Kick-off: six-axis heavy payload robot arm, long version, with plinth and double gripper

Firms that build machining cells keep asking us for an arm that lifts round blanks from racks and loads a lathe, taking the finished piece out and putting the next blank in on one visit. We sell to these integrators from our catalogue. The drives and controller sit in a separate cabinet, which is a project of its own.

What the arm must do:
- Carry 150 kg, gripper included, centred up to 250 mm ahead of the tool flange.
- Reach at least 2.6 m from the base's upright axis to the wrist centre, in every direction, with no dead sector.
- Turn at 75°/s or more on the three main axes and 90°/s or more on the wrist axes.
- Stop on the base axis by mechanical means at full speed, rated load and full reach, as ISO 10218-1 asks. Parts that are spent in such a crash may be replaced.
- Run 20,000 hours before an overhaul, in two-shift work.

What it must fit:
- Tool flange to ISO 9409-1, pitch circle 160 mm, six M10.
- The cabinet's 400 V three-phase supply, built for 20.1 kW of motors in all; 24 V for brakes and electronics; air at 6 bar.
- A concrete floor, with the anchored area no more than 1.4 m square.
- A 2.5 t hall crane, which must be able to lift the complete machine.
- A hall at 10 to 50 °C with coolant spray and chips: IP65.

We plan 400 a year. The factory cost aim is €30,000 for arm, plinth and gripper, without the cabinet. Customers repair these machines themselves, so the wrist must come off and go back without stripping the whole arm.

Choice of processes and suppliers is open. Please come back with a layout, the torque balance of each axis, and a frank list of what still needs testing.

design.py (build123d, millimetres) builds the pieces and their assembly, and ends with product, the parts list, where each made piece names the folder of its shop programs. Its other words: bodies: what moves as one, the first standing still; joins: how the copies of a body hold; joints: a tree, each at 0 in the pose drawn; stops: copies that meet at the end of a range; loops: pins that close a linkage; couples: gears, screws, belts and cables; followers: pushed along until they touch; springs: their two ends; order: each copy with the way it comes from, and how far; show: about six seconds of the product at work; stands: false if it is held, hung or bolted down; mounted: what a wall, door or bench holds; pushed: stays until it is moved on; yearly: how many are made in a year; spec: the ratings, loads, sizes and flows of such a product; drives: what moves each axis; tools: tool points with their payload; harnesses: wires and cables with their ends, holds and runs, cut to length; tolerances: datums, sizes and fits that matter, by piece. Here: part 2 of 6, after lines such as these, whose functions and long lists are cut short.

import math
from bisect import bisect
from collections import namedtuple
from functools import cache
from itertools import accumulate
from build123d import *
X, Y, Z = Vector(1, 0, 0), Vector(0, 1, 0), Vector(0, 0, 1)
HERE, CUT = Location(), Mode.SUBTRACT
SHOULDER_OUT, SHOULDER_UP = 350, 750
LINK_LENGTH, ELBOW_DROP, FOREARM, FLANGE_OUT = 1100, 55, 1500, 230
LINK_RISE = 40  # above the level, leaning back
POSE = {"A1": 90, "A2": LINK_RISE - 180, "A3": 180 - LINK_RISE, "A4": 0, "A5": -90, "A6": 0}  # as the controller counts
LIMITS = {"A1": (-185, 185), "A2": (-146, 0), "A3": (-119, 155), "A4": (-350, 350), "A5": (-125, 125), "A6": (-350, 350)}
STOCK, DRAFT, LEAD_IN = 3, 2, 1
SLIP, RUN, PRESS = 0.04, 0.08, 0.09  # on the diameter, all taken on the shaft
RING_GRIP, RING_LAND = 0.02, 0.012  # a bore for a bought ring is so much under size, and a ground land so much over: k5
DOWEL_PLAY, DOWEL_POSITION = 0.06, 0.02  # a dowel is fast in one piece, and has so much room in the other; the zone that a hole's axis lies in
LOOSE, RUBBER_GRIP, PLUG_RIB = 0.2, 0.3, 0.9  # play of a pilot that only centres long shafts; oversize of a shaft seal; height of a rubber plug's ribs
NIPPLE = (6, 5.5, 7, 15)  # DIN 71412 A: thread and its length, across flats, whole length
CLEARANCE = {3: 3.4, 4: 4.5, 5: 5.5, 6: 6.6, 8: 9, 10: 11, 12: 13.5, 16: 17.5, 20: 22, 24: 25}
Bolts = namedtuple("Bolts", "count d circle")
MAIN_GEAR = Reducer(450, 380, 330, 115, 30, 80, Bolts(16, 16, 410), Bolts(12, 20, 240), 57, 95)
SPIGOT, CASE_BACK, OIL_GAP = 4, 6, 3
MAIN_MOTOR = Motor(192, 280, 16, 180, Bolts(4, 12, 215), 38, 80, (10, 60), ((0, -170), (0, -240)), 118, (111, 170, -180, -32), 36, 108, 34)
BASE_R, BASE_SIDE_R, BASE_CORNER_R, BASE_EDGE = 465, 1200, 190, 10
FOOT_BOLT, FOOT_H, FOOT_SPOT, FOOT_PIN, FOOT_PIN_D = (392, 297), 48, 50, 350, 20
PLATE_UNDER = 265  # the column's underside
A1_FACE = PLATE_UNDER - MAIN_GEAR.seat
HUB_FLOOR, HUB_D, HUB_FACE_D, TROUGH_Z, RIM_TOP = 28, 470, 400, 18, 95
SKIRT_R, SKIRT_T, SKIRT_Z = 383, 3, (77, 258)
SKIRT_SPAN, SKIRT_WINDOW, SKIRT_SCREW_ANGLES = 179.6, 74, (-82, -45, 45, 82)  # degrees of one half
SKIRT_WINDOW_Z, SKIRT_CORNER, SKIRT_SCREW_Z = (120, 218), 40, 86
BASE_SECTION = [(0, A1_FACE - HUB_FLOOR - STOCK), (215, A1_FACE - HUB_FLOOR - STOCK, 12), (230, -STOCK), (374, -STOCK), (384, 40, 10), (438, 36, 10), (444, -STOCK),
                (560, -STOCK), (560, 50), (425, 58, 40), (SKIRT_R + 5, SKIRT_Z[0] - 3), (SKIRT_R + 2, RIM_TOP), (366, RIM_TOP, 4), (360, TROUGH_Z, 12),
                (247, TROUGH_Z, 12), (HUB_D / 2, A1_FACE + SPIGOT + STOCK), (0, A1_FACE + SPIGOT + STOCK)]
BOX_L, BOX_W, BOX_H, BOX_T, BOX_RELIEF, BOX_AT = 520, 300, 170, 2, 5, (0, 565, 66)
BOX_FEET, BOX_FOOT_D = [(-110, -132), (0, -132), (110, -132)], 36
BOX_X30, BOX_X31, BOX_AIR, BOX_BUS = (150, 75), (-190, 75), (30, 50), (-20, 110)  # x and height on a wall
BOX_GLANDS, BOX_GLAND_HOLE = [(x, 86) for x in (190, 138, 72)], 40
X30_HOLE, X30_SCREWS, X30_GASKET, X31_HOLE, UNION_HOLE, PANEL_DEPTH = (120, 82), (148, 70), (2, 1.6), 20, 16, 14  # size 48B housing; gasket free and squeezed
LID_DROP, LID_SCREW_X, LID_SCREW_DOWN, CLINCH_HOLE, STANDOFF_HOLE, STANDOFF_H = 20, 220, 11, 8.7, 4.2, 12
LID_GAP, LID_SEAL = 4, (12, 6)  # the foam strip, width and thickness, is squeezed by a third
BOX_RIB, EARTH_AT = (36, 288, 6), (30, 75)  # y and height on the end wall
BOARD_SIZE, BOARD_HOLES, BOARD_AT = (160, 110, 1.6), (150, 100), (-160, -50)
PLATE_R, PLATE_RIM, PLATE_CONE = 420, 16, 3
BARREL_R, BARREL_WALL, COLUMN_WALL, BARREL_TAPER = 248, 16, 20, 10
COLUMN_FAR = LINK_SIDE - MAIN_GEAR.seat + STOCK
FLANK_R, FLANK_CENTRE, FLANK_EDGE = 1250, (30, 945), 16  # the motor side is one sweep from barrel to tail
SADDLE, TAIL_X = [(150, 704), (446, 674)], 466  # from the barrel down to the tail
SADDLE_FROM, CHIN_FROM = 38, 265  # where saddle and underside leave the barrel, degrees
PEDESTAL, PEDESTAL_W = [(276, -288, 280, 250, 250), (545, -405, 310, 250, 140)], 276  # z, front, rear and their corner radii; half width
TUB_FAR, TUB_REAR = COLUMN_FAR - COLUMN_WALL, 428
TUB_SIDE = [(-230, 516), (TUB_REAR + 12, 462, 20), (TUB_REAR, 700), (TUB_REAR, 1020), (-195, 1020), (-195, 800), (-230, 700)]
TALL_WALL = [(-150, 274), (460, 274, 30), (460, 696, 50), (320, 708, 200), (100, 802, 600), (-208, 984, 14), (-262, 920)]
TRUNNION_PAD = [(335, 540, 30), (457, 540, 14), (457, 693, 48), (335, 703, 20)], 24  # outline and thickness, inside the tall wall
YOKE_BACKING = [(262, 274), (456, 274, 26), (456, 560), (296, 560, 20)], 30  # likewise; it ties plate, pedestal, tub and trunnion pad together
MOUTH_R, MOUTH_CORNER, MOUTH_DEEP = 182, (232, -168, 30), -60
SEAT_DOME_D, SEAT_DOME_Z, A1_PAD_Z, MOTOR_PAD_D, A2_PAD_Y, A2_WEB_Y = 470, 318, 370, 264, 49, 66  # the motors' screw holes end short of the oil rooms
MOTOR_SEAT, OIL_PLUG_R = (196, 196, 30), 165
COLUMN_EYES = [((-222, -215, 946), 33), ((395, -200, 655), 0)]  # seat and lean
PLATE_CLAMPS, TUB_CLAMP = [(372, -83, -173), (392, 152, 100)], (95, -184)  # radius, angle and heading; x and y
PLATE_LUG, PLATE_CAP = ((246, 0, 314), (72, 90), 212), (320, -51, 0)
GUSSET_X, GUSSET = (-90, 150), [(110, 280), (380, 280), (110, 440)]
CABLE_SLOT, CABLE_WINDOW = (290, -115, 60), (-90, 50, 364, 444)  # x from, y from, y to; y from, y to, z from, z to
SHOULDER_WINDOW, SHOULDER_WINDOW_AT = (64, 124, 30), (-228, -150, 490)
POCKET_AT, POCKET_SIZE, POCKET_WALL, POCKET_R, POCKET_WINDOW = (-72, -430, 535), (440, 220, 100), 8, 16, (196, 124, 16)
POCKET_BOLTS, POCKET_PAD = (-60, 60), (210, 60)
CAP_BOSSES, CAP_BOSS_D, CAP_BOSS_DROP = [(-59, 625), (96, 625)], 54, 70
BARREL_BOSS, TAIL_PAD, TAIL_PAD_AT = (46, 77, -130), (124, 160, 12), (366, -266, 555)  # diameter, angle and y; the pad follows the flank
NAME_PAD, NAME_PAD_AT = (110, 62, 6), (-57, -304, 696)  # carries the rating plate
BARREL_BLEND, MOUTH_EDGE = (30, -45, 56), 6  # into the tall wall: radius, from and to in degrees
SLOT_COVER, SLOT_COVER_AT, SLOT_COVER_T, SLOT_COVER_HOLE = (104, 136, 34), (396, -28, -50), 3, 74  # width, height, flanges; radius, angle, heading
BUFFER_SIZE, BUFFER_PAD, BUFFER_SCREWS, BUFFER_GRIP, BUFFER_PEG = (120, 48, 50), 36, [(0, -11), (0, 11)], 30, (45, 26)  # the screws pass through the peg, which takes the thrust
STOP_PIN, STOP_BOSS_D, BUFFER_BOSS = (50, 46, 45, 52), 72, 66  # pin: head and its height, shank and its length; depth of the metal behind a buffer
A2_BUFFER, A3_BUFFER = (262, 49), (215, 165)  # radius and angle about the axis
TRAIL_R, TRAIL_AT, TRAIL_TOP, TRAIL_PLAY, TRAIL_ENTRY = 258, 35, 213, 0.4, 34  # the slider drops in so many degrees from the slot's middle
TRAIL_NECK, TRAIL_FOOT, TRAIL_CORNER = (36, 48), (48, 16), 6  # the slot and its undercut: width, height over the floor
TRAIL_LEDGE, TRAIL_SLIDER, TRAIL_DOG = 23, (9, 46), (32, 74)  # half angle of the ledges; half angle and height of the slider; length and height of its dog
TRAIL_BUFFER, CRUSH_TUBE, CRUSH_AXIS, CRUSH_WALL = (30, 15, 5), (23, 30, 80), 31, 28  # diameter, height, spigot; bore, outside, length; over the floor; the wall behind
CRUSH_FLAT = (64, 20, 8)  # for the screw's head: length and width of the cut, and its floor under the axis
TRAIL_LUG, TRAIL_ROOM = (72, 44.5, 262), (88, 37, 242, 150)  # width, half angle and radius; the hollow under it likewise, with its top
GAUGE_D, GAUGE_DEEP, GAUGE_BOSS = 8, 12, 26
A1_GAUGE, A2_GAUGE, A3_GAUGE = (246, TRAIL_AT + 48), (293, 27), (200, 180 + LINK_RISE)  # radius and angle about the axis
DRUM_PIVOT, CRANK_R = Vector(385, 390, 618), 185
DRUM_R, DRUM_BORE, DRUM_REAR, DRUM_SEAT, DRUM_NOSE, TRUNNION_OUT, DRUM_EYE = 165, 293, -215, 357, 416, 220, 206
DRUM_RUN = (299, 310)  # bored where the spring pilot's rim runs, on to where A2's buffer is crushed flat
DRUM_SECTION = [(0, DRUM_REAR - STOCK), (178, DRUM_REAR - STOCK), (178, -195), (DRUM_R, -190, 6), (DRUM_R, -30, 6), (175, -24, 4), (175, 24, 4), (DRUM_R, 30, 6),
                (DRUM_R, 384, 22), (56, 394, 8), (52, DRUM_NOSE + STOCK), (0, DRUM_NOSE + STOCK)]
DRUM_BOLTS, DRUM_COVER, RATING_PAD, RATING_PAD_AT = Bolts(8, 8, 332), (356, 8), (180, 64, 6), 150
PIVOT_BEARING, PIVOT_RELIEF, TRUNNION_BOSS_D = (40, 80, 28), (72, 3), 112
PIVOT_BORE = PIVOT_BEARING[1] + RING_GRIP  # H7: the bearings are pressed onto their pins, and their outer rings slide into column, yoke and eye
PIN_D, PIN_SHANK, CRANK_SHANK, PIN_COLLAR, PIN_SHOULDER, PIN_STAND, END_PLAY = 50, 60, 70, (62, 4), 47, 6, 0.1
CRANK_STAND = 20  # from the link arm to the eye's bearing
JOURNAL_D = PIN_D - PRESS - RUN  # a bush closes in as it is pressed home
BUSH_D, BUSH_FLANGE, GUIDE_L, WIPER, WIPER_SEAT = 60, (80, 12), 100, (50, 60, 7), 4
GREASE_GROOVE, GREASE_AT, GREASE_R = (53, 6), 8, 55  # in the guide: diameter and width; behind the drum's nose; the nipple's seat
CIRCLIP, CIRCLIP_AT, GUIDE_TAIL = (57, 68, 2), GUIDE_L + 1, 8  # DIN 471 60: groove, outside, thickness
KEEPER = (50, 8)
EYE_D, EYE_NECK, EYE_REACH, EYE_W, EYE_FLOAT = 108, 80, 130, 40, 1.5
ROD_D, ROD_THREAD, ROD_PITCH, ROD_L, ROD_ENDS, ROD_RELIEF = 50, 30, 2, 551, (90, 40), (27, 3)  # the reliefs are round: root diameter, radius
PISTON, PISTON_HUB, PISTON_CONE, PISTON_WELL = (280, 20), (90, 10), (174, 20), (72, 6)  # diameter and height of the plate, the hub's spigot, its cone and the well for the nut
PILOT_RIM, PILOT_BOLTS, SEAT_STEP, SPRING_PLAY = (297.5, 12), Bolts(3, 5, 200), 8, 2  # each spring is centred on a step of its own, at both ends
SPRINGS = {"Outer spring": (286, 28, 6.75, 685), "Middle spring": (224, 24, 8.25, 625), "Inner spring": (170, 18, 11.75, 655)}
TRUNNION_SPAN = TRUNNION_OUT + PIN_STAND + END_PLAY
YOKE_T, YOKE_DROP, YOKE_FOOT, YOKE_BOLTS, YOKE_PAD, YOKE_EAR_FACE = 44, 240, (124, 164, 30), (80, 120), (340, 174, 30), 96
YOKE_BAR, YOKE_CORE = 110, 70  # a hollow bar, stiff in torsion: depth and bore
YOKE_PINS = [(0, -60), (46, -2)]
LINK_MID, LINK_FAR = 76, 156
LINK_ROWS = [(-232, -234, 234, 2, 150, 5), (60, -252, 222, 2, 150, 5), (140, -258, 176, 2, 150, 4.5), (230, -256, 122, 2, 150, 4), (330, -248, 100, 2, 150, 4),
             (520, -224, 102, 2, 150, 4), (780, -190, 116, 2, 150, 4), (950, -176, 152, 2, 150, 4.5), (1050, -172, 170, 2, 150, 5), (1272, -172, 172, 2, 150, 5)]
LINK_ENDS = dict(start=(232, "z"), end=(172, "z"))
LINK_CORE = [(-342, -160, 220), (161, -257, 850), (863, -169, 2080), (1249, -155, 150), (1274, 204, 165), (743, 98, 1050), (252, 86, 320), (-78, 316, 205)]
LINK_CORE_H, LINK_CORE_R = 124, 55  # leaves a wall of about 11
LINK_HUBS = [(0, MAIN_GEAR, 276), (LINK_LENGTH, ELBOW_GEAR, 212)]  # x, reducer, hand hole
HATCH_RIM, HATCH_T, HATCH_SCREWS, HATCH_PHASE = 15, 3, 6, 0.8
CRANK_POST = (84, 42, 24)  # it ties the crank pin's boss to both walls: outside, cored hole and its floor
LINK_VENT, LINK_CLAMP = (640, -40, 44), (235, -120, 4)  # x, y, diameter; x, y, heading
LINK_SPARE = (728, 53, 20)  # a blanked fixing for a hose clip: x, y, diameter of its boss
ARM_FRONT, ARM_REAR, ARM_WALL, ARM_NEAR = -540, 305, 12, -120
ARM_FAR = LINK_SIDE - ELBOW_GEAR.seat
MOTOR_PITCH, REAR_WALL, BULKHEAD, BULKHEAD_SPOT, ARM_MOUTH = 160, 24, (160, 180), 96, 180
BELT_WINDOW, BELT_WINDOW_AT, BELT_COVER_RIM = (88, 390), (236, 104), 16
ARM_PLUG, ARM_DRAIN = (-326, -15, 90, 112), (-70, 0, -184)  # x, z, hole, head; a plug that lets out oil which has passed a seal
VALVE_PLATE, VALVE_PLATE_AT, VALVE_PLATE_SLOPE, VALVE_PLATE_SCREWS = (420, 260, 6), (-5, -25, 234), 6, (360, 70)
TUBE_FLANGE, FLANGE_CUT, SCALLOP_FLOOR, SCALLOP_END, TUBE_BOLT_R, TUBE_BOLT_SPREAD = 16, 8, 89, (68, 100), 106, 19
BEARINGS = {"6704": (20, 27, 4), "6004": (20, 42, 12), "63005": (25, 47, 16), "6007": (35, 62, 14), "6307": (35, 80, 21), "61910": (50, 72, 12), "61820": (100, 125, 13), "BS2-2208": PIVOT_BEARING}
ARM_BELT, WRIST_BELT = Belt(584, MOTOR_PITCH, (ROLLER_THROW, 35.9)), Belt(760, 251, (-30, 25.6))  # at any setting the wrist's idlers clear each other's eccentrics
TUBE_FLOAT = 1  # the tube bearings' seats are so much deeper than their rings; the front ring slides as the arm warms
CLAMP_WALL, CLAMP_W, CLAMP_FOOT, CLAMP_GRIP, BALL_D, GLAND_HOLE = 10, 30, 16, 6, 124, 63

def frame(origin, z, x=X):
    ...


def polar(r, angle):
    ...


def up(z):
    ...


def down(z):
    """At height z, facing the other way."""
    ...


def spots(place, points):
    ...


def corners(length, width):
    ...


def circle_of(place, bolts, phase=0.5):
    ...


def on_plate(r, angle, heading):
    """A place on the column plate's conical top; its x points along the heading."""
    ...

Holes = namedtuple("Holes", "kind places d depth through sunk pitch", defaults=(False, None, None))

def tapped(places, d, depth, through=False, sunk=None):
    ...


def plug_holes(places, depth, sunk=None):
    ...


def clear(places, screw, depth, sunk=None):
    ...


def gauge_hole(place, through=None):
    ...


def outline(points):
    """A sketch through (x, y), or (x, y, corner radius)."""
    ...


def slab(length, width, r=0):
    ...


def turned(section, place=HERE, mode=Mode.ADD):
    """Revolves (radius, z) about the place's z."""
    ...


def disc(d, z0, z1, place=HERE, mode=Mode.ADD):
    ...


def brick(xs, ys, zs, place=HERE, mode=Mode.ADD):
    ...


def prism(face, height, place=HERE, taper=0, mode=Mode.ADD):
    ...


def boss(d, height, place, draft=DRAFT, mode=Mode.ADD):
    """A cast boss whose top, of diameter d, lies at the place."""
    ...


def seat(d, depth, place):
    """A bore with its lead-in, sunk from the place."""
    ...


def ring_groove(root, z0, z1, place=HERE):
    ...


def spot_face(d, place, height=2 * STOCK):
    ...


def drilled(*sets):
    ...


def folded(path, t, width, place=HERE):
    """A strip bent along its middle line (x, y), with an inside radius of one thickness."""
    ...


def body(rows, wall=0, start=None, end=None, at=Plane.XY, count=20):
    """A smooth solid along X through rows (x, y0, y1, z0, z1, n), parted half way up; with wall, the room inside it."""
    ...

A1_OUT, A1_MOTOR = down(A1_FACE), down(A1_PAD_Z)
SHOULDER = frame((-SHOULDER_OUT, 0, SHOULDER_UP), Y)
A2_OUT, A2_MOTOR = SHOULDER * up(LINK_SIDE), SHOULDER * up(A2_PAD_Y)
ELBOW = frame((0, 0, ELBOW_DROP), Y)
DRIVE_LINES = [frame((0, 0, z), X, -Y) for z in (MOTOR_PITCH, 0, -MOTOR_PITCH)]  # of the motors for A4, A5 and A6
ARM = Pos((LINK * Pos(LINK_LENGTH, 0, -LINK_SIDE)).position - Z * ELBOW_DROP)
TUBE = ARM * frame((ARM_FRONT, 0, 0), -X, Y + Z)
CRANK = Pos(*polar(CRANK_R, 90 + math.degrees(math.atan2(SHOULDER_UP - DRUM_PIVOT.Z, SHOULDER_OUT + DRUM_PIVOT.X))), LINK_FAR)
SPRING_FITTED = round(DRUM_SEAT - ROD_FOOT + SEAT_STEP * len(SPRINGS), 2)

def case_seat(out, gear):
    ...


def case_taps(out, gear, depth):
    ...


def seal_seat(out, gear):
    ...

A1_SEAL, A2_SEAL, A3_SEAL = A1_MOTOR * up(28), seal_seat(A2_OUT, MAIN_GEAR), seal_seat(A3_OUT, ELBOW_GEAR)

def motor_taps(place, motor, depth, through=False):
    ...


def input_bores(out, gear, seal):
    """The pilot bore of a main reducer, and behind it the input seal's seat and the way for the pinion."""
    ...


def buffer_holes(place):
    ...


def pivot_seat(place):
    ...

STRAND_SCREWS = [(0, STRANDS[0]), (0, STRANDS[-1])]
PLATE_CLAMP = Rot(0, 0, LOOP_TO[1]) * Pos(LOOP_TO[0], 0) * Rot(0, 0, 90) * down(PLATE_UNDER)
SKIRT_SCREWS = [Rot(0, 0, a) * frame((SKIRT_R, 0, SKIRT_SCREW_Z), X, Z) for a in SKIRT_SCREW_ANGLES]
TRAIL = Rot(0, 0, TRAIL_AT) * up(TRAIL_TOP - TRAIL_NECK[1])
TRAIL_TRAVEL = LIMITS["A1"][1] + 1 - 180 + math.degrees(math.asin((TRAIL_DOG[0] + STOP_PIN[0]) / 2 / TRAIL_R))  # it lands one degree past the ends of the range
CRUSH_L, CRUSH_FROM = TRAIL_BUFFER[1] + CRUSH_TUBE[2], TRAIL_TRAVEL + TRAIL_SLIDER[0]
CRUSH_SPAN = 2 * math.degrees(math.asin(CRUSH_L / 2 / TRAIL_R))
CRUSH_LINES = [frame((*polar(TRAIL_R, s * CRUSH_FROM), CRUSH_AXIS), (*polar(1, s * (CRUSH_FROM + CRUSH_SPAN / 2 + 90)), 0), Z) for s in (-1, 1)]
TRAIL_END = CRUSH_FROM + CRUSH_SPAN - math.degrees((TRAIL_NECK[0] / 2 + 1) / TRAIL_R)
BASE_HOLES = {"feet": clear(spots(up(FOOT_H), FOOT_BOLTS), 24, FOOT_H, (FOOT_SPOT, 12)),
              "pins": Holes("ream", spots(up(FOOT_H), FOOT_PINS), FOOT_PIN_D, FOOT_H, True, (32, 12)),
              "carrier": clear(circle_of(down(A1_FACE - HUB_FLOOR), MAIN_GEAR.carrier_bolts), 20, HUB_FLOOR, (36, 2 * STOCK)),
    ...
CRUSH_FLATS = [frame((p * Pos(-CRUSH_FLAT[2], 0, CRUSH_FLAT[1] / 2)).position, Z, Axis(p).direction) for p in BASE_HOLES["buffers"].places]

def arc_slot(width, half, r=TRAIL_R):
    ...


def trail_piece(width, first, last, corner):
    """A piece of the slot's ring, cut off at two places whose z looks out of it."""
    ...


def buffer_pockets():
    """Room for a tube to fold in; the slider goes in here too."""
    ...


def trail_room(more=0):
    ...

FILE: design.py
@cache
def base_casting():
    with BuildSketch() as plan:
        Circle(2 * BASE_R)
        for k in range(4):
            with Locations(polar(BASE_SIDE_R - BASE_R, 90 * k)):
                Circle(BASE_SIDE_R, mode=Mode.INTERSECT)
        fillet([v for v in plan.vertices() if abs(v.Y) > 1], BASE_CORNER_R)
    with BuildPart() as base:
        turned(BASE_SECTION)
        prism(plan.face(), A1_FACE + 20, up(-STOCK - 1), DRAFT, Mode.INTERSECT)
        fillet(base.faces().sort_by_distance((FOOT_PIN, FOOT_PIN, RIM_TOP))[0].outer_wire().edges().filter_by(lambda e: e.distance_to((0, 0, FOOT_H)) > BASE_R - 10), BASE_EDGE)
        for place in BASE_HOLES["box"].places:
            boss(BOX_FOOT_D, 20, place * up(STOCK))
        prism(arc_slot(*TRAIL_LUG), TRAIL_TOP - TROUGH_Z + 2, Rot(0, 0, TRAIL_AT) * down(TRAIL_TOP), -1.2)
        add(trail_room(), mode=CUT)
        prism(arc_slot(TRAIL_NECK[0] - 3 * STOCK, TRAIL_END), TRAIL_NECK[1], TRAIL * up(STOCK), -DRAFT, CUT)
    return base.part


def make_base():
    with BuildPart() as base:
        add(base_casting())
        spot_face(3 * BASE_R, down(0))
        spot_face(HUB_FACE_D, up(A1_FACE + SPIGOT))
        for face in (arc_slot(TRAIL_NECK[0], TRAIL_END), *buffer_pockets()):
            extrude(TRAIL * face, TRAIL_NECK[1], Z, mode=CUT)
        prism(arc_slot(TRAIL_FOOT[0], CRUSH_FROM + CRUSH_SPAN / 2), TRAIL_FOOT[1], TRAIL, mode=CUT)
        for place in CRUSH_FLATS:
            with BuildSketch(Plane(place)):
                SlotCenterToCenter(*CRUSH_FLAT[:2], rotation=90)
            extrude(amount=TRAIL_NECK[1], mode=CUT)
        seat(MAIN_GEAR.carrier, SPIGOT, up(A1_FACE + SPIGOT))
        turned([(SKIRT_R, SKIRT_Z[0]), (SKIRT_R + 10, SKIRT_Z[0]), (SKIRT_R + 10, RIM_TOP + 1), (SKIRT_R, RIM_TOP + 1)], mode=CUT)
        drilled(*BASE_HOLES.values())
    return base.part


def slider_outline(width):
    """Its ends land flat on the buffers."""
    return trail_piece(width - TRAIL_PLAY, *[Rot(0, 0, -s * TRAIL_TRAVEL) * line for s, line in zip((-1, 1), CRUSH_LINES)], TRAIL_CORNER if width == TRAIL_FOOT[0] else 2)


def dog_outline():
    return Pos(TRAIL_R, 0) * slab(TRAIL_NECK[0] - 2, TRAIL_DOG[0], 2)


def make_trailing_stop():
    """Its foot runs under the slot's ledges, which keep it from tipping."""
    with BuildPart() as slider:
        for face, height in ((slider_outline(TRAIL_FOOT[0]), TRAIL_FOOT[1] - TRAIL_PLAY / 2), (slider_outline(TRAIL_NECK[0]), TRAIL_SLIDER[1]), (dog_outline(), TRAIL_DOG[1])):
            extrude(face, height, Z)
    return slider.part


def make_crush_tube():
    return ring(*CRUSH_TUBE)


def make_skirt():
    outer, (low, high) = SKIRT_R + SKIRT_T, SKIRT_WINDOW_Z
    straight = SKIRT_WINDOW - 2 * math.degrees(SKIRT_CORNER / SKIRT_R)
    with BuildPart() as skirt:
        for (z0, z1), more, span, mode in ((SKIRT_Z, 0, SKIRT_SPAN, Mode.ADD), (SKIRT_WINDOW_Z, 1, straight, CUT)):
            wall = outline([(SKIRT_R - more, z0), (outer + more, z0), (outer + more, z1), (SKIRT_R - more, z1)])
            revolve(Rot(0, 0, -span / 2) * (Plane.XZ * wall), Axis.Z, span, mode=mode)
        for side in (1, -1):
            end = outline([(-side, low), (side * SKIRT_CORNER, low, SKIRT_CORNER), (side * SKIRT_CORNER, high, SKIRT_CORNER), (-side, high)][::side])
            prism(end, 20, Rot(0, 0, side * straight / 2) * frame((SKIRT_R - 10, 0, 0), X, Y), mode=CUT)
        drilled(clear([p * up(2 * SKIRT_T) for p in SKIRT_SCREWS], 6, 3 * SKIRT_T))
    return skirt.part


def box_wall(x, z, side=1):
    """On the outside of the box's rear wall (1) or of the one toward the base (-1)."""
    return frame((x, side * BOX_W / 2, z), Y * side)


LID_SCREWS = [box_wall(x, BOX_H - LID_SCREW_DOWN, side) for side in (1, -1) for x in (-LID_SCREW_X, LID_SCREW_X)]
EARTH = frame((BOX_L / 2, *EARTH_AT), X, Y)
STANDOFFS = spots(Pos(*BOARD_AT), corners(*BOARD_HOLES))
BOX_HOLES = [(LID_SCREWS, CLINCH_HOLE), ([p * down(0) for p in STANDOFFS], STANDOFF_HOLE), ([EARTH, *[Pos(*p) * down(0) for p in BOX_FEET]], CLEARANCE[8]),
             ([box_wall(*p, -1) for p in BOX_GLANDS], BOX_GLAND_HOLE), ([box_wall(*BOX_X31)], X31_HOLE), ([box_wall(*BOX_AIR), box_wall(*BOX_BUS)], UNION_HOLE),
             (spots(box_wall(*BOX_X30), corners(*X30_SCREWS)), CLEARANCE[6])]


def make_connector_box():
    with BuildPart() as box:
        for span, width, way in ((BOX_L, BOX_W, X), (BOX_W, BOX_L, Y)):
            half = (span - BOX_T) / 2
            folded([(-half, BOX_H), (-half, BOX_T / 2), (half, BOX_T / 2), (half, BOX_H)], BOX_T, width - 2 * BOX_RELIEF, frame((0, 0, 0), way.cross(Z), way))
        drilled(*[Holes("drill", places, d, BOX_T, True) for places, d in BOX_HOLES])
        prism(slab(*X30_HOLE, 3), -BOX_T, box_wall(*BOX_X30), mode=CUT)
    return box.part


def make_box_rib():
    """Carries the box's floor out from a foot screw."""
    width, length, t = BOX_RIB
    with BuildPart() as rib:
        prism(slab(width, length, 3), t)
        drilled(clear([Pos(0, BOX_FEET[0][1], t)], 8, t))
    return rib.part


def make_corner_bar():
    """Welded in, it shuts a corner of the box."""
    with BuildPart() as bar:
        prism(slab(BOX_RELIEF, BOX_RELIEF), BOX_H)
    return bar.part


def make_lid_seal():
    width, t = LID_SEAL
    with BuildPart() as seal:
        with BuildSketch():
            Rectangle(BOX_L, BOX_W - 1)
            Rectangle(BOX_L - 2 * width, BOX_W - 1 - 2 * width, mode=CUT)
        extrude(amount=-t)
    return seal.part


def make_box_lid():
    half, top = (BOX_W + BOX_T) / 2, BOX_H + LID_GAP + BOX_T / 2
    with BuildPart() as lid:
        folded([(-half, BOX_H - LID_DROP), (-half, top), (half, top), (half, BOX_H - LID_DROP)], BOX_T, BOX_L, frame((0, 0, 0), X, Y))
        drilled(clear([p * up(BOX_T) for p in LID_SCREWS], 6, BOX_T))
    return lid.part


def make_resolver_board():
    with BuildPart() as board:
        with BuildSketch():
            Rectangle(*BOARD_SIZE[:2])
            with Locations(*corners(*BOARD_HOLES)):
                Circle(3.2 / 2, mode=CUT)
        extrude(amount=BOARD_SIZE[2])
    return board.part


# ======== Rotating column
NEAR_SIDE = frame((0, 0, 0), -Y)  # a side view: x as the product's, y up
POCKET_SIDE = POCKET_AT[1] + POCKET_SIZE[1] / 2
POCKET_FACE = frame((POCKET_AT[0], POCKET_SIDE, POCKET_AT[2]), -Y)
TRUNNION_BOSS = frame(DRUM_PIVOT - Y * TRUNNION_SPAN, Y)
YOKE_SEAT = frame((DRUM_PIVOT.X, COLUMN_FAR - STOCK, DRUM_PIVOT.Z - YOKE_DROP), Y)
YOKE_UPPER, YOKE_WALL = corners(*YOKE_BOLTS)[::2], COLUMN_WALL - STOCK + YOKE_BACKING[1]  # the two lower screws go in from the column's side
A2_BUFFER_SEAT = SHOULDER * Rot(0, 0, -A2_BUFFER[1]) * Pos(A2_BUFFER[0], 0, COLUMN_FAR) * Rot(0, 0, 90)
A2_GAUGE_SEAT = SHOULDER * Rot(0, 0, -A2_GAUGE[1]) * Pos(A2_GAUGE[0], 0, COLUMN_FAR)
A1_STOP_SEAT = Pos(*polar(TRAIL_R, TRAIL_AT + 180 - POSE["A1"])) * down(PLATE_UNDER)
SLOT_COVER_SEAT = on_plate(*SLOT_COVER_AT)
EYE_SEATS = [Pos(at) * Rot(0, lean, 0) for at, lean in COLUMN_EYES]
SLOT_COVER_SCREWS = [(-22, -30), (-22, 30)]

COLUMN_HOLES = {"A1 case": case_taps(A1_OUT, MAIN_GEAR, 34), "A2 case": case_taps(A2_OUT, MAIN_GEAR, 34),
                "A1 motor": motor_taps(A1_MOTOR, MAIN_MOTOR, 22), "A2 motor": motor_taps(A2_MOTOR, MAIN_MOTOR, 22),
                "yoke": tapped(spots(YOKE_SEAT, YOKE_UPPER), 20, YOKE_WALL, True), "yoke foot": clear(spots(YOKE_SEAT * down(-YOKE_WALL), YOKE_UPPER), 20, YOKE_WALL),
                "yoke pins": Holes("ream", spots(YOKE_SEAT, YOKE_PINS), FOOT_PIN_D, 24),
                "A1 gauge": gauge_hole(Pos(*polar(*A1_GAUGE)) * down(PLATE_UNDER), 27), "A2 gauge": gauge_hole(A2_GAUGE_SEAT, COLUMN_WALL),
                "pocket": tapped(spots(POCKET_FACE, [(x, 0) for x in POCKET_BOLTS]), 16, 27),
                "caps": tapped([frame((x, POCKET_SIDE, z), -Y) for x, z in CAP_BOSSES], 20, 20),
                "buffer": buffer_holes(A2_BUFFER_SEAT),
                "eyes": tapped(EYE_SEATS, 16, 30),
                "oil": plug_holes([SHOULDER * Pos(0, s * OIL_PLUG_R, A2_WEB_Y) * down(0) for s in (1, -1)], 16),
                "A1 oil": plug_holes([Pos(0, s * OIL_PLUG_R, SEAT_DOME_Z) for s in (1, -1)], 15),
                "cover": tapped(spots(SLOT_COVER_SEAT, SLOT_COVER_SCREWS), 8, 20, True),
                "clamps": tapped([on_plate(*p) for p in PLATE_CLAMPS], 8, 21, True), "spare": tapped([on_plate(*PLATE_CAP)], 20, 23, True),
                "loop clamp": tapped(spots(PLATE_CLAMP, STRAND_SCREWS), 8, 23, True),
                "tub clamp": tapped([Pos(*TUB_CLAMP, SEAT_DOME_Z) * Rot(0, 0, 200)], 8, 16)}


def column_side():
    """The column's side view: the shoulder barrel, the saddle and the tail."""
    rim = [Vector(-SHOULDER_OUT, SHOULDER_UP) + Vector(*polar(BARREL_R, a)) for a in (CHIN_FROM, 150, SADDLE_FROM)]
    with BuildSketch() as side:
        with BuildLine():
            barrel = ThreePointArc(*rim)
            slope = TangentArc(rim[2], SADDLE[0], tangent=barrel % 1)
            saddle = TangentArc(*SADDLE[:2], tangent=slope % 1)
            under = rim[0] - (barrel % 0) * ((TAIL_X - rim[0].X) / -(barrel % 0).X)
            Polyline(SADDLE[1], under, rim[0])
        make_face()
        fillet(side.vertices().sort_by(Axis.X)[-2:], 34)
    return side.face()


def barrel_cone(inside, far, mode, shift=HERE):
    """The shoulder barrel, so far inside its skin."""
    r, near = BARREL_R - inside, -330
    section = [(0, near), (r + near * math.tan(math.radians(DRAFT)), near), (r, 0), (r - far * math.tan(math.radians(BARREL_TAPER)), far), (0, far)]
    turned(section, shift * SHOULDER * Rot(0, 0, -90), mode)


def pedestal(wall, far):
    b = PEDESTAL_W - wall
    with BuildPart() as foot:
        for z, front, rear, nose, heel in PEDESTAL:
            half = [(front + wall + 14, b, nose - wall), (rear - wall - 14, b, heel - wall)]
            with BuildSketch(Plane.XY.offset(z + wall / 2)):
                add(outline([(front + wall, 0), *[(x, -y, r) for x, y, r in half], (rear - wall, 0), *half[::-1]]))
        loft(ruled=True)
        split(bisect_by=Plane.XZ.offset(-far))
    return foot.part


def motor_mouth(more, mode):
    """The drop-shaped opening in front of the A2 motor."""
    x, z, r = MOUTH_CORNER
    way, spread = math.degrees(math.atan2(z, x)), math.degrees(math.acos(MOUTH_R / math.hypot(x, z)))
    with BuildSketch() as mouth:
        Circle(MOUTH_R)
        add(outline([(0, 0), polar(MOUTH_R, way - spread), (x, z, r), polar(MOUTH_R, way + spread)]))
        if more:
            offset(amount=more)
    prism(mouth.face(), 290, Pos(-SHOULDER_OUT, MOUTH_DEEP + more, SHOULDER_UP) * NEAR_SIDE, mode=mode)


@cache
def column_room():
    """The hollows round the A1 motor and round the A2 motor."""
    with BuildPart() as tub:
        prism(outline(TUB_SIDE), 600, NEAR_SIDE * up(-TUB_FAR))
        disc(2 * (FLANK_R - COLUMN_WALL), 0, 1200, Pos(*FLANK_CENTRE), Mode.INTERSECT)
        add(pedestal(BARREL_WALL, TUB_FAR - 2))
        barrel_cone(0, COLUMN_FAR, CUT, Pos(-4, 0, 4))
        motor_mouth(12, CUT)
        boss(SEAT_DOME_D, 50, up(SEAT_DOME_Z), mode=CUT)
        boss(MOTOR_PAD_D, 60, up(A1_PAD_Z + STOCK), mode=CUT)
        boss(76, 54, EYE_SEATS[1] * Pos(8, 0) * down(-50), mode=CUT)
        y0, y1, z0, z1 = CABLE_WINDOW
        prism(slab(y1 - y0, z1 - z0, 30), 130, frame((180, (y0 + y1) / 2, (z0 + z1) / 2), X, Y))
    with BuildPart() as recess:
        barrel_cone(BARREL_WALL, A2_WEB_Y, Mode.ADD)
        disc(2 * (FLANK_R - COLUMN_WALL), 0, 1200, Pos(*FLANK_CENTRE), Mode.INTERSECT)
        boss(50, 50, EYE_SEATS[0] * down(-44), mode=CUT)
        boss(MOTOR_PAD_D, 26, A2_MOTOR * down(-STOCK), 20, CUT)
        motor_mouth(0, Mode.ADD)
        prism(slab(*SHOULDER_WINDOW), 130, Pos(SHOULDER_WINDOW_AT))
    return tub.part, recess.part


@cache
def column_outside():
    with BuildPart() as column:
        side = NEAR_SIDE * column_side()
        extrude(side, 330, taper=DRAFT)
        disc(2 * FLANK_R, 0, 1200, Pos(*FLANK_CENTRE), Mode.INTERSECT)
        fillet(column.faces().sort_by_distance((0, -330, 600))[0].edges(), FLANK_EDGE)
        extrude(-side, COLUMN_FAR, taper=BARREL_TAPER)
        add(pedestal(0, COLUMN_FAR - 4))
        top = PLATE_UNDER + PLATE_RIM
        turned([(0, PLATE_UNDER - STOCK), (PLATE_R, PLATE_UNDER - STOCK), (PLATE_R, top, 4), (0, top + PLATE_R * math.tan(math.radians(PLATE_CONE)))])
        extrude(-(NEAR_SIDE * up(-TUB_FAR) * outline(TALL_WALL)), COLUMN_WALL, taper=DRAFT)
        boss(TRUNNION_BOSS_D, TRUNNION_BOSS.position.Y - 110, TRUNNION_BOSS * up(STOCK), 4)
        for x in GUSSET_X:
            with BuildPart():
                prism(slab(26, 400), 280, frame((x, 110, 300), Y), 1.2)
                prism(outline(GUSSET), 60, frame((x - 30, 0, 0), X, Y), mode=Mode.INTERSECT)
        boss(SEAT_DOME_D, 50, up(SEAT_DOME_Z))
        boss(STOP_BOSS_D, STOP_PIN[3], A1_STOP_SEAT * down(-STOP_PIN[3] - 9) * Rot(0, 0, 90))
        prism(slab(*POCKET_PAD, 20), 70, POCKET_FACE * up(STOCK - 70), DRAFT)
        prism(slab(*PLATE_LUG[1], 14), PLATE_LUG[2], Pos(PLATE_LUG[0]) * NEAR_SIDE, DRAFT)
        for place in COLUMN_HOLES["caps"].places:
            with BuildSketch(Plane(place * down(STOCK))) as pad:
                SlotCenterPoint((0, CAP_BOSS_DROP / 2), (0, 0), CAP_BOSS_D)
            extrude(pad.sketch, 30, taper=-12)
        d, angle, y = BARREL_BOSS
        boss(d, 14, SHOULDER * Rot(0, 0, -angle) * frame((BARREL_R - 1, 0, y), X, Z), 30)
        prism(slab(*TAIL_PAD), 20, Pos(TAIL_PAD_AT) * Rot(0, 0, 12) * NEAR_SIDE * down(0), -25)
        prism(slab(*NAME_PAD), 6, Pos(NAME_PAD_AT) * Rot(0, 0, -4) * NEAR_SIDE * down(0), -10)
        for place in EYE_SEATS:
            boss(40, 14, place * down(0), 10, CUT)
        boss(PIVOT_RELIEF[0] - 4 * STOCK, 50, TRUNNION_BOSS * down(-40), mode=CUT)
        boss(170, 90, A1_SEAL * down(0), mode=CUT)
        for out in (A1_OUT, A2_OUT):
            boss(MAIN_GEAR.pilot - 4 * STOCK, 45, seal_seat(out, MAIN_GEAR) * down(STOCK), mode=CUT)
        x, y0, y1 = CABLE_SLOT
        prism(outline([(x, y0, 25), (PLATE_R + 10, y0), (PLATE_R + 10, y0 + 60), (x + 85, y0 + 60, 10), (x + 85, y1, 25), (x, y1, 25)]), 40, up(PLATE_UNDER - 10), mode=CUT)
    return column.part


@cache
def column_casting():
    with BuildPart() as column:
        add(column_outside())
        for room in column_room():
            add(room, mode=CUT)
        flank = column.faces().sort_by_distance((FLANK_CENTRE[0], -330, 680))[0]
        fillet(flank.inner_wires().sort_by(SortBy.LENGTH)[-1].edges(), MOUTH_EDGE)
        for points, thickness in (TRUNNION_PAD, YOKE_BACKING):
            prism(outline(points), thickness, NEAR_SIDE * up(-TUB_FAR), 10)
        boss(STOP_BOSS_D, BUFFER_BOSS, A2_BUFFER_SEAT * down(-BUFFER_BOSS))
        blend, first, last = BARREL_BLEND
        r, y = BARREL_R - TUB_FAR * math.tan(math.radians(BARREL_TAPER)), TUB_FAR + 0.3
        cove = outline([(r - 1, y - 2 * blend), (r + 3, y - 2 * blend), (r + 1, y, blend), (r + 1.3 * blend, y), (r + 1.3 * blend, y + 4), (r - 10, y + 4)])
        revolve(SHOULDER * Rot(0, 0, -last) * (Plane.XZ * cove), Axis(SHOULDER), last - first)
    return column.part


def make_column():
    with BuildPart() as column:
        add(column_casting())
        spot_face(2 * PLATE_R + 10, down(PLATE_UNDER))
        spot_face(MAIN_GEAR.flange + 4, case_seat(A2_OUT, MAIN_GEAR))
        for out, motor, seal in ((A1_OUT, A1_MOTOR, A1_SEAL), (A2_OUT, A2_MOTOR, A2_SEAL)):
            input_bores(out, MAIN_GEAR, seal)
            prism(slab(*MOTOR_SEAT), 2 * STOCK, motor * down(0), mode=CUT)
            seat(MAIN_MOTOR.pilot, SPIGOT + 1, motor * down(0))
        spot_face(TRUNNION_BOSS_D + 8, TRUNNION_BOSS)
        pivot_seat(TRUNNION_BOSS)
        seat(STOP_PIN[2], STOP_PIN[3] + 1, A1_STOP_SEAT)
        seat(BUFFER_PEG[0], BUFFER_PEG[1] + 1, A2_BUFFER_SEAT)
        prism(slab(*YOKE_PAD), 2 * STOCK, YOKE_SEAT * Pos(YOKE_PAD[0] / 4, 0), mode=CUT)
        brick((-200, 240), (-50, 140), (0, 2 * STOCK), POCKET_FACE, CUT)
        drilled(*COLUMN_HOLES.values())
    return column.part


POCKET_HOLES = {"bolts": clear([frame((x, POCKET_SIZE[1] / 2, 0), Y) for x in POCKET_BOLTS], 16, POCKET_WALL)}


def make_fork_pocket():
    """The one of two transport pockets that stays on; the windows let a spanner reach its bolts."""
    length, width, height = POCKET_SIZE
    with BuildPart() as pocket:
        with BuildSketch(Plane.YZ):
            RectangleRounded(width, height, POCKET_R)
            RectangleRounded(width - 2 * POCKET_WALL, height - 2 * POCKET_WALL, POCKET_R - POCKET_WALL, mode=CUT)
        extrude(amount=length / 2, both=True)
        prism(slab(*POCKET_WINDOW), height, up(-height / 2), mode=CUT)
        drilled(*POCKET_HOLES.values())
    return pocket.part


SLOT_GLAND = frame((0, 0, SLOT_COVER_HOLE), X, Y)


def make_slot_cover():
    (width, height, flange), t = SLOT_COVER, SLOT_COVER_T
    with BuildPart() as cover:
        folded([(-flange, t / 2), (-t / 2, t / 2), (-t / 2, height - t / 2), (-flange, height - t / 2)], t, width, NEAR_SIDE)
        drilled(clear(spots(up(t), SLOT_COVER_SCREWS), 8, t), clear(spots(up(height), SLOT_COVER_SCREWS), 8, t))  # the upper two pass the driver
        disc(GLAND_HOLE, -t, 0, SLOT_GLAND, CUT)
    return cover.part


# ======== Counterbalance
YOKE_EAR = Pos(0, -YOKE_DROP) * down(DRUM_PIVOT.Y + TRUNNION_SPAN - YOKE_SEAT.position.Y)
YOKE_HOLES = {"upper": clear([p * down(0) for p in spots(HERE, YOKE_UPPER)], 20, YOKE_FOOT[2]), "lower": tapped(spots(down(0), YOKE_UPPER), 20, 30),
              "pins": Holes("ream", [p * down(0) for p in spots(HERE, YOKE_PINS)], FOOT_PIN_D + DOWEL_PLAY, 22)}
YOKE_SCREW_SEATS = spots(up(YOKE_FOOT[2]), YOKE_UPPER)
YOKE_AXIS = Pos(0, (YOKE_FOOT[1] - YOKE_BAR) / 2)


@cache
def drum_yoke_outside():
    """Reaches under the drum to its far trunnion"""
    foot, ear, tip = YOKE_FOOT[1] / 2, YOKE_EAR.position.Z, -YOKE_DROP - TRUNNION_BOSS_D / 2
    top, thick, back = foot - YOKE_BAR, YOKE_FOOT[2], ear + YOKE_T
    side = outline([(-foot, -STOCK), (foot, -STOCK), (foot, back, 12), (tip, back, 12), (tip, ear - STOCK - 1, 4),
                    (-YOKE_DROP + 54, ear - STOCK - 1, 4), (-YOKE_DROP + 66, ear + 4, 6), (top, ear + 4, 30), (top, thick, 10), (-foot, thick, 6)])
    with BuildPart() as yoke:
        extrude(Plane.YZ * side, YOKE_FOOT[0] / 2, both=True, taper=1.2)
    return yoke.part


@cache
def drum_yoke_casting():
    with BuildPart() as yoke:
        add(drum_yoke_outside())
        disc(YOKE_CORE, -10, YOKE_EAR.position.Z + YOKE_T + 10, YOKE_AXIS, CUT)
    return yoke.part


def make_drum_yoke():
    with BuildPart() as yoke:
        add(drum_yoke_casting())
        spot_face(240, down(0))
        spot_face(YOKE_EAR_FACE, YOKE_EAR)
        pivot_seat(YOKE_EAR)
        drilled(*YOKE_HOLES.values())
    return yoke.part


TRUNNIONS = [frame((s * TRUNNION_OUT, 0, 0), X * s, Z) for s in (1, -1)]
DRUM_HOLES = {"cover": tapped(circle_of(down(DRUM_REAR), DRUM_BOLTS, 0), 8, 14), "eye": tapped([frame((0, DRUM_EYE, 0), Y, Z)], 16, 30, sunk=(50, 2 * STOCK)),
              "grease": tapped([frame((0, GREASE_R, DRUM_NOSE - GREASE_AT), Y, Z)], NIPPLE[0], GREASE_R - BUSH_D / 2 + 1, True)}


@cache
def drum_casting():
    with BuildPart() as drum:
        turned(DRUM_SECTION, Rot(0, 0, -90))
        seam = DRUM_R + 12
        prism(outline([(seam, 0), (seam - 1, 6), (0, 30), (1 - seam, 6), (-seam, 0), (1 - seam, -6), (0, -30), (seam - 1, -6)]), DRUM_SEAT - DRUM_REAR - 20, up(DRUM_REAR + 10))
        for place in TRUNNIONS:
            boss(92, TRUNNION_OUT - DRUM_BORE / 2, place * up(STOCK), 10)
            disc(PIN_D - 3 * STOCK, STOCK - PIN_SHANK, STOCK, place, CUT)
        boss(46, 48, DRUM_HOLES["eye"].places[0] * up(STOCK), 10)
        prism(slab(*RATING_PAD), 10, frame((0, DRUM_R - 6, RATING_PAD_AT), Y, Z), 10)
        inner = DRUM_NOSE - GUIDE_L
        *walls, (r, floor) = [((outside + SPRING_PLAY) / 2, DRUM_SEAT + SEAT_STEP * z) for k, (outside, *_) in enumerate(SPRINGS.values()) for z in (k - 1, k)]
        turned([(0, DRUM_REAR - 10), (DRUM_BORE / 2, DRUM_REAR - 10), (DRUM_BORE / 2, DRUM_SEAT - 3 * SEAT_STEP), *walls, (r, floor), (54, floor, 8), (52, inner, 4),
                (BUSH_D / 2 - 4, inner), (BUSH_D / 2 - 4, DRUM_NOSE + 10), (0, DRUM_NOSE + 10)], mode=CUT)
    return drum.part


def make_drum():
    with BuildPart() as drum:
        add(drum_casting())
        spot_face(380, down(DRUM_REAR))
        seat(*DRUM_RUN, down(DRUM_REAR))
        spot_face(120, up(DRUM_NOSE))
        seat(BUSH_D, GUIDE_L, up(DRUM_NOSE))
        for place in TRUNNIONS:
            spot_face(110, place)
            seat(PIN_D, PIN_SHANK + 1, place)
        drilled(*DRUM_HOLES.values())
    return drum.part


def round_cover(d, t, bolts, phase):
    with BuildPart() as cover:
        disc(d, 0, t)
        drilled(clear(circle_of(up(t), bolts, phase), bolts.d, t))
    return cover.part


def make_drum_cover():
    return round_cover(*DRUM_COVER, DRUM_BOLTS, 0)


def steps(*lands, bore=False, lead=LEAD_IN):
    """One side of a turned section from lands (diameter, from, to), with a lead-in at each end."""
    line = [(d / 2, z) for d, *ends in lands for z in ends]
    (r0, z0), (r1, z1), way = line[0], line[-1], lead if bore else -lead
    return [(r0 + way, z0), (r0, z0 + lead), *line[1:-1], (r1, z1 - lead), (r1 + way, z1)]


def lathe_body(outside, inside=None):
    turned(outside + (inside[::-1] if inside else [(0, outside[-1][1]), (0, outside[0][1])]))


def pin_section(shank_length, stand):
    bore, _, width = PIVOT_BEARING
    return steps((PIN_D + PRESS, -shank_length, 0), (PIN_COLLAR[0], 0, PIN_COLLAR[1]), (PIN_SHOULDER, PIN_COLLAR[1], stand), (bore + RING_GRIP / 2, stand, stand + width))


def pin_holes(stand):
    """For the keeper's screw, or a puller."""
    return tapped([up(stand + PIVOT_BEARING[2])], 12, 22)


def collared_pin(shank_length, stand):
    with BuildPart() as pin:
        lathe_body(pin_section(shank_length, stand))
        drilled(pin_holes(stand))
    return pin.part


def make_pivot_pin():
    return collared_pin(PIN_SHANK, PIN_STAND)


def make_crank_pin():
    return collared_pin(CRANK_SHANK, CRANK_STAND)


GUIDE = (steps((BUSH_D + PRESS, -GUIDE_L - GUIDE_TAIL, 0), (BUSH_FLANGE[0], 0, BUSH_FLANGE[1])),
         steps((ROD_D, -GUIDE_L - GUIDE_TAIL, WIPER_SEAT), (WIPER[1], WIPER_SEAT, BUSH_FLANGE[1]), bore=True, lead=0.5))
GUIDE_HOLES = {"grease": Holes("drill", [frame((0, (BUSH_D + PRESS) / 2, -GREASE_AT), Y, Z)], 5, 5, True)}
CIRCLIP_GROOVE = CIRCLIP[2] + 0.15


def make_rod_guide():
    groove, width = GREASE_GROOVE
    with BuildPart() as guide:
        lathe_body(*GUIDE)
        ring_groove(CIRCLIP[0], -CIRCLIP_AT - CIRCLIP_GROOVE, -CIRCLIP_AT)
        disc(groove, -width / 2, width / 2, up(-GREASE_AT), CUT)
        drilled(*GUIDE_HOLES.values())
    return guide.part


def make_keeper():
    with BuildPart() as keeper:
        disc(KEEPER[0], 0, KEEPER[1])
        Hole(CLEARANCE[12] / 2)
    return keeper.part


ROD_FILLET = ROD_RELIEF[0] + 2 * ROD_RELIEF[1]  # where a relief runs out into its shoulder
ROD = steps((ROD_THREAD, -ROD_ENDS[0], -ROD_RELIEF[1]), (ROD_FILLET, -ROD_RELIEF[1], 0), (JOURNAL_D, 0, ROD_L),
            (ROD_FILLET, ROD_L, ROD_L + ROD_RELIEF[1]), (ROD_THREAD, ROD_L + ROD_RELIEF[1], ROD_L + ROD_ENDS[1]), lead=ROD_PITCH)


def make_rod():
    r = ROD_RELIEF[1]
    with BuildPart() as rod:
        lathe_body(ROD)
        with BuildSketch(Plane.XZ), Locations((ROD_FILLET / 2, -r), (ROD_FILLET / 2, ROD_L + r)):
            Circle(r)
        revolve(mode=CUT)
    return rod.part


EYE_SEAT = (PIVOT_BORE, (EYE_W + PIVOT_BEARING[2]) / 2 + EYE_FLOAT)  # the eye floats on the outer ring
EYE_HOLES = {"rod": Holes("tap", [frame((4 - EYE_REACH, 0, 0), -X, Y)], ROD_THREAD, ROD_ENDS[1], sunk=(ROD_FILLET, 4), pitch=ROD_PITCH)}


def eye_outline():
    with BuildSketch() as side:
        Circle(EYE_D / 2)
        Rectangle(EYE_REACH, EYE_NECK, align=(Align.MAX, Align.CENTER))
        fillet(side.vertices().filter_by_position(Axis.X, -EYE_D / 2, -1), 30)
    return side.face()


def make_rod_eye():
    with BuildPart() as eye:
        prism(eye_outline(), EYE_W, up(-EYE_W / 2))
        seat(*EYE_SEAT, up(EYE_W / 2))
        Hole(PIVOT_RELIEF[0] / 2)
        drilled(*EYE_HOLES.values())
    return eye.part


PILOT_STEPS = SEAT_STEP * len(SPRINGS)
PILOT_L = PILOT_STEPS + PILOT_RIM[1]
PISTON_BACK = PILOT_L + PISTON[1]
PISTON_GRIP, PISTON_PARTING = PISTON_BACK - PISTON_WELL[1], PILOT_L + PISTON[1] / 2


def piston_cone(air):
    """One side of the hub's cast cone, or of the room for it."""
    hub, (foot, height) = PISTON_HUB[0] / 2 + STOCK, PISTON_CONE
    return [(hub + air, PILOT_L - height - air), (foot / 2 + air, PILOT_L - STOCK - air)]


PILOT_ROOM = [((PISTON_HUB[0] + LOOSE) / 2 + more, z) for more, z in ((LEAD_IN, 0), (0, LEAD_IN), (0, PISTON_HUB[1] - 4))] + piston_cone(STOCK) + [(PISTON_CONE[0] / 2 + STOCK, PILOT_L)]
SPRING_PILOT = (steps(*[(outside - 2 * wire - SPRING_PLAY, k * SEAT_STEP, (k + 1) * SEAT_STEP) for k, (outside, wire, *_) in enumerate(reversed(SPRINGS.values()))],
                      (PILOT_RIM[0], PILOT_STEPS, PILOT_L)), PILOT_ROOM)
PISTON_HOLES = {"pilot": clear(circle_of(up(PISTON_BACK), PILOT_BOLTS), PILOT_BOLTS.d, PISTON[1])}
PILOT_HOLES = {"piston": tapped(circle_of(up(PILOT_L), PILOT_BOLTS), PILOT_BOLTS.d, 12)}


def piston_casting():
    r, hub = PISTON[0] / 2, PISTON_HUB[0] / 2 + STOCK
    with BuildPart() as piston:
        turned([(0, -STOCK), (hub - 1, -STOCK), *piston_cone(0), (r - 0.5, PILOT_L - STOCK), (r, PISTON_PARTING), (r - 0.5, PISTON_BACK), (0, PISTON_BACK)])
    return piston.part


def make_piston():
    """Its hub reaches through the spring pilot to the rod's shoulder, so the nut clamps only metal."""
    with BuildPart() as piston:
        add(piston_casting())
        spot_face(PISTON[0], down(0))
        for d, z in (PISTON_HUB, (PISTON_CONE[0] - 2, PILOT_L)):
            ring_groove(d, 0, z)
        chamfer(piston.edges().sort_by(Axis.Z)[0], LEAD_IN)
        seat(*PISTON_WELL, up(PISTON_BACK))
        turned([(0, 0), (ROD_FILLET / 2, 0), (ROD_THREAD / 2 + RUN, (ROD_FILLET - ROD_THREAD) / 2 - RUN), (ROD_THREAD / 2 + RUN, PISTON_GRIP), (0, PISTON_GRIP)], mode=CUT)
        drilled(*PISTON_HOLES.values())
    return piston.part


def make_spring_pilot():
    """Centres the springs, and carries the rod's rear end on the drum's bore."""
    with BuildPart() as pilot:
        lathe_body(*SPRING_PILOT)
        drilled(*PILOT_HOLES.values())
    return pilot.part


def ring(bore, outside, width):
    with BuildPart() as part:
        with BuildSketch():
            Circle(outside / 2)
            Circle(bore / 2, mode=CUT)
        extrude(amount=width)
    return part.part


def spring_tube(name):
    outside, wire, *_ = SPRINGS[name]
    return ring(outside - 2 * wire, outside, SPRING_FITTED)


def make_outer_spring():
    return spring_tube("Outer spring")


def make_middle_spring():
    return spring_tube("Middle spring")


def make_inner_spring():
    return spring_tube("Inner spring")


# ======== Link arm
def stop_pins(x, axis, buffer, way):
    """Two pins on the link arm that meet the buffer one degree past the ends of the range."""
    (r, angle), reach = buffer, (BUFFER_SIZE[0] + STOP_PIN[0]) / 2
    gap = math.degrees(math.atan2(reach, r)) + 1
    low, high = sorted(LINK_RISE - angle + way * (limit - POSE[axis]) for limit in LIMITS[axis])
    return [Pos(x, 0) * Pos(*polar(math.hypot(r, reach), a)) * down(-SPIGOT) for a in (low - gap, high + gap)]


def hatch_bolts(hole):
    return Bolts(HATCH_SCREWS, 6, hole + HATCH_RIM + 1)


STOP_PINS = stop_pins(0, "A2", A2_BUFFER, 1) + stop_pins(LINK_LENGTH, "A3", A3_BUFFER, -1)
LINK_GAUGES = [Pos(x, 0) * Pos(*polar(r, LINK_RISE - angle)) * down(-SPIGOT) for x, (r, angle) in ((0, A2_GAUGE), (LINK_LENGTH, A3_GAUGE))]

LINK_HOLES = {**{f"carrier {k + 2}": clear(circle_of(Pos(x, 0, HUB_FLOOR), gear.carrier_bolts), gear.carrier_bolts.d, HUB_FLOOR) for k, (x, gear, _) in enumerate(LINK_HUBS)},
              "hatches": tapped([p for x, _, hole in LINK_HUBS for p in circle_of(Pos(x, 0, LINK_FAR), hatch_bolts(hole), HATCH_PHASE)], 6, 12),
              "clamps": tapped([Pos(*LINK_CLAMP[:2], LINK_FAR) * Rot(0, 0, LINK_CLAMP[2])], 8, 22, True),
              "spare": tapped([Pos(*LINK_SPARE[:2]) * down(0)], 6, 26, True),
              "A2 gauge": gauge_hole(LINK_GAUGES[0]), "A3 gauge": gauge_hole(LINK_GAUGES[1], 19),
              "gauge way": Holes("drill", [LINK_GAUGES[1] * down(-LINK_FAR)], GAUGE_D + 2, 16, True)}


@cache
def link_arm_room():
    with BuildPart() as room:
        prism(outline(LINK_CORE), LINK_CORE_H, up(LINK_MID - LINK_CORE_H / 2))
        levels = room.edges().group_by(Axis.Z)
        fillet(levels[0] + levels[-1], LINK_CORE_R)
        for x, gear, hole in LINK_HUBS:
            boss(gear.carrier, 40, Pos(x, 0, HUB_FLOOR + STOCK), 30, CUT)
            boss(hole + 40, 40, Pos(x, 0) * down(LINK_FAR - 22), 20, CUT)
        boss(CRANK_POST[0], LINK_FAR, CRANK * down(-LINK_FAR), 1, CUT)
        for place in STOP_PINS:
            boss(STOP_BOSS_D, STOP_PIN[3] + 10, place * down(-STOP_PIN[3] - 10), mode=CUT)
    return room.part


@cache
def link_arm_outside():
    with BuildPart() as link:
        add(body(LINK_ROWS, count=40, **LINK_ENDS))
        for x, gear, hole in LINK_HUBS:
            boss(gear.carrier + 30, 36, Pos(x, 0) * down(-SPIGOT - STOCK), 25)
            boss(hole + 2 * HATCH_RIM + 6, 34, Pos(x, 0, LINK_FAR + STOCK), 25)
        boss(PIN_D + 30, 64, CRANK * up(STOCK))
        for place in STOP_PINS:
            turned([(0, STOCK), (STOP_BOSS_D / 2, STOCK), (STOP_BOSS_D / 2 + 3, -SPIGOT - LINK_MID), (20, -SPIGOT - LINK_MID - 10), (0, -SPIGOT - LINK_MID - 10)], place)
        ear = STOP_PINS[1].position
        web = Rot(0, 0, math.degrees(math.atan2(ear.Y, ear.X))) * Pos(A2_BUFFER[0] - 32, 0)
        prism(slab(96, STOP_BOSS_D - 2, 8), LINK_MID - 8, web * down(LINK_MID + 2), DRAFT)
        for place in LINK_GAUGES:
            boss(GAUGE_BOSS, 24, place * up(STOCK), 15)
        for place in LINK_HOLES["clamps"].places:
            boss(44, 20, place * up(STOCK), 20)
        boss(LINK_SPARE[2], 12, LINK_HOLES["spare"].places[0], 30)
    return link.part


def link_arm_openings():
    """The cored holes: (diameter, z from, z to, place)."""
    x, y, d = LINK_VENT
    return [*[(hole - 2 * STOCK, LINK_MID, LINK_FAR + 10, Pos(at, 0)) for at, _, hole in LINK_HUBS], (d, -10, LINK_MID, Pos(x, y)),
            (CRANK_POST[1], CRANK_POST[2] - LINK_FAR, 10, CRANK)]


@cache
def link_arm_casting():
    with BuildPart() as link:
        add(link_arm_outside())
        add(link_arm_room(), mode=CUT)
        for opening in link_arm_openings():
            disc(*opening, CUT)
    return link.part


def make_link_arm():
    with BuildPart() as link:
        add(link_arm_casting())
        brick((-400, 1400), (-400, 400), (-SPIGOT, LINK_FAR), mode=Mode.INTERSECT)
        for x, gear, hole in LINK_HUBS:
            seat(gear.carrier, SPIGOT, Pos(x, 0) * down(-SPIGOT))
            disc(hole, HUB_FLOOR, LINK_FAR, Pos(x, 0), CUT)
        seat(PIN_D, CRANK_SHANK + 1, CRANK)
        for place in STOP_PINS:
            seat(STOP_PIN[2], STOP_PIN[3] + 1, place)
        drilled(*LINK_HOLES.values())
    return link.part


def make_shoulder_hatch():
    hole = LINK_HUBS[0][2]
    return round_cover(hole + 2 * HATCH_RIM, HATCH_T, hatch_bolts(hole), HATCH_PHASE)


def make_elbow_hatch():
    hole = LINK_HUBS[1][2]
    return round_cover(hole + 2 * HATCH_RIM, HATCH_T, hatch_bolts(hole), HATCH_PHASE)


STOP_PIN_SECTION = steps((STOP_PIN[2] + 2 * PRESS / 3, -STOP_PIN[3], 0), (STOP_PIN[0], 0, STOP_PIN[1]))


def make_stop_pin():
    with BuildPart() as pin:
        lathe_body(STOP_PIN_SECTION)
    return pin.part


# ======== Arm housing and forearm tube
ARM_NOSE = ARM.inverse() * TUBE
TUBE_BOLTS = [polar(TUBE_BOLT_R, 90 * k + a) for k in range(4) for a in (-TUBE_BOLT_SPREAD, 0, TUBE_BOLT_SPREAD)]
BELT_FACE = frame((*BELT_WINDOW_AT, 0), Y)
BELT_COVER = (BELT_WINDOW[0] + 2 * BELT_COVER_RIM, BELT_WINDOW[1] + 2 * BELT_COVER_RIM)
BELT_SEAT = (BELT_COVER[0] + 6, BELT_COVER[1] + 6, 30)
BELT_COVER_SCREWS = [(s * (BELT_WINDOW[0] + BELT_COVER_RIM) / 2, z) for s in (1, -1) for z in (-170, 0, 170)]
VALVE_SEAT = Pos(VALVE_PLATE_AT) * Rot(0, -VALVE_PLATE_SLOPE, 0)
VALVE_PLATE_HOLES = [(x, y - VALVE_PLATE_AT[1]) for x, y in corners(*VALVE_PLATE_SCREWS)]
ARM_PLUG_SEAT = frame((ARM_PLUG[0], ARM_NEAR, ARM_PLUG[1]), -Y)
A3_BUFFER_SEAT = ELBOW * Rot(0, 0, -A3_BUFFER[1]) * Pos(A3_BUFFER[0], 0, ARM_FAR) * Rot(0, 0, 90)
A3_GAUGE_SEAT = ELBOW * Rot(0, 0, -A3_GAUGE[1]) * Pos(A3_GAUGE[0], 0, ARM_FAR)
BULKHEAD_SEATS = [(line * up(BULKHEAD[1]), BEARINGS[size][1], BEARINGS[size][2] + more) for line, size, more in zip(DRIVE_LINES, ("6004", "61910", "6004"), (0, TUBE_FLOAT, 0))]
# A roller's seat lies under its bolt, with x away from the idler's centre.
ARM_ROLLERS = [frame((BULKHEAD[1], ARM_BELT.idler[1], s * MOTOR_PITCH / 2), X, -Z * s) for s in (1, -1)]
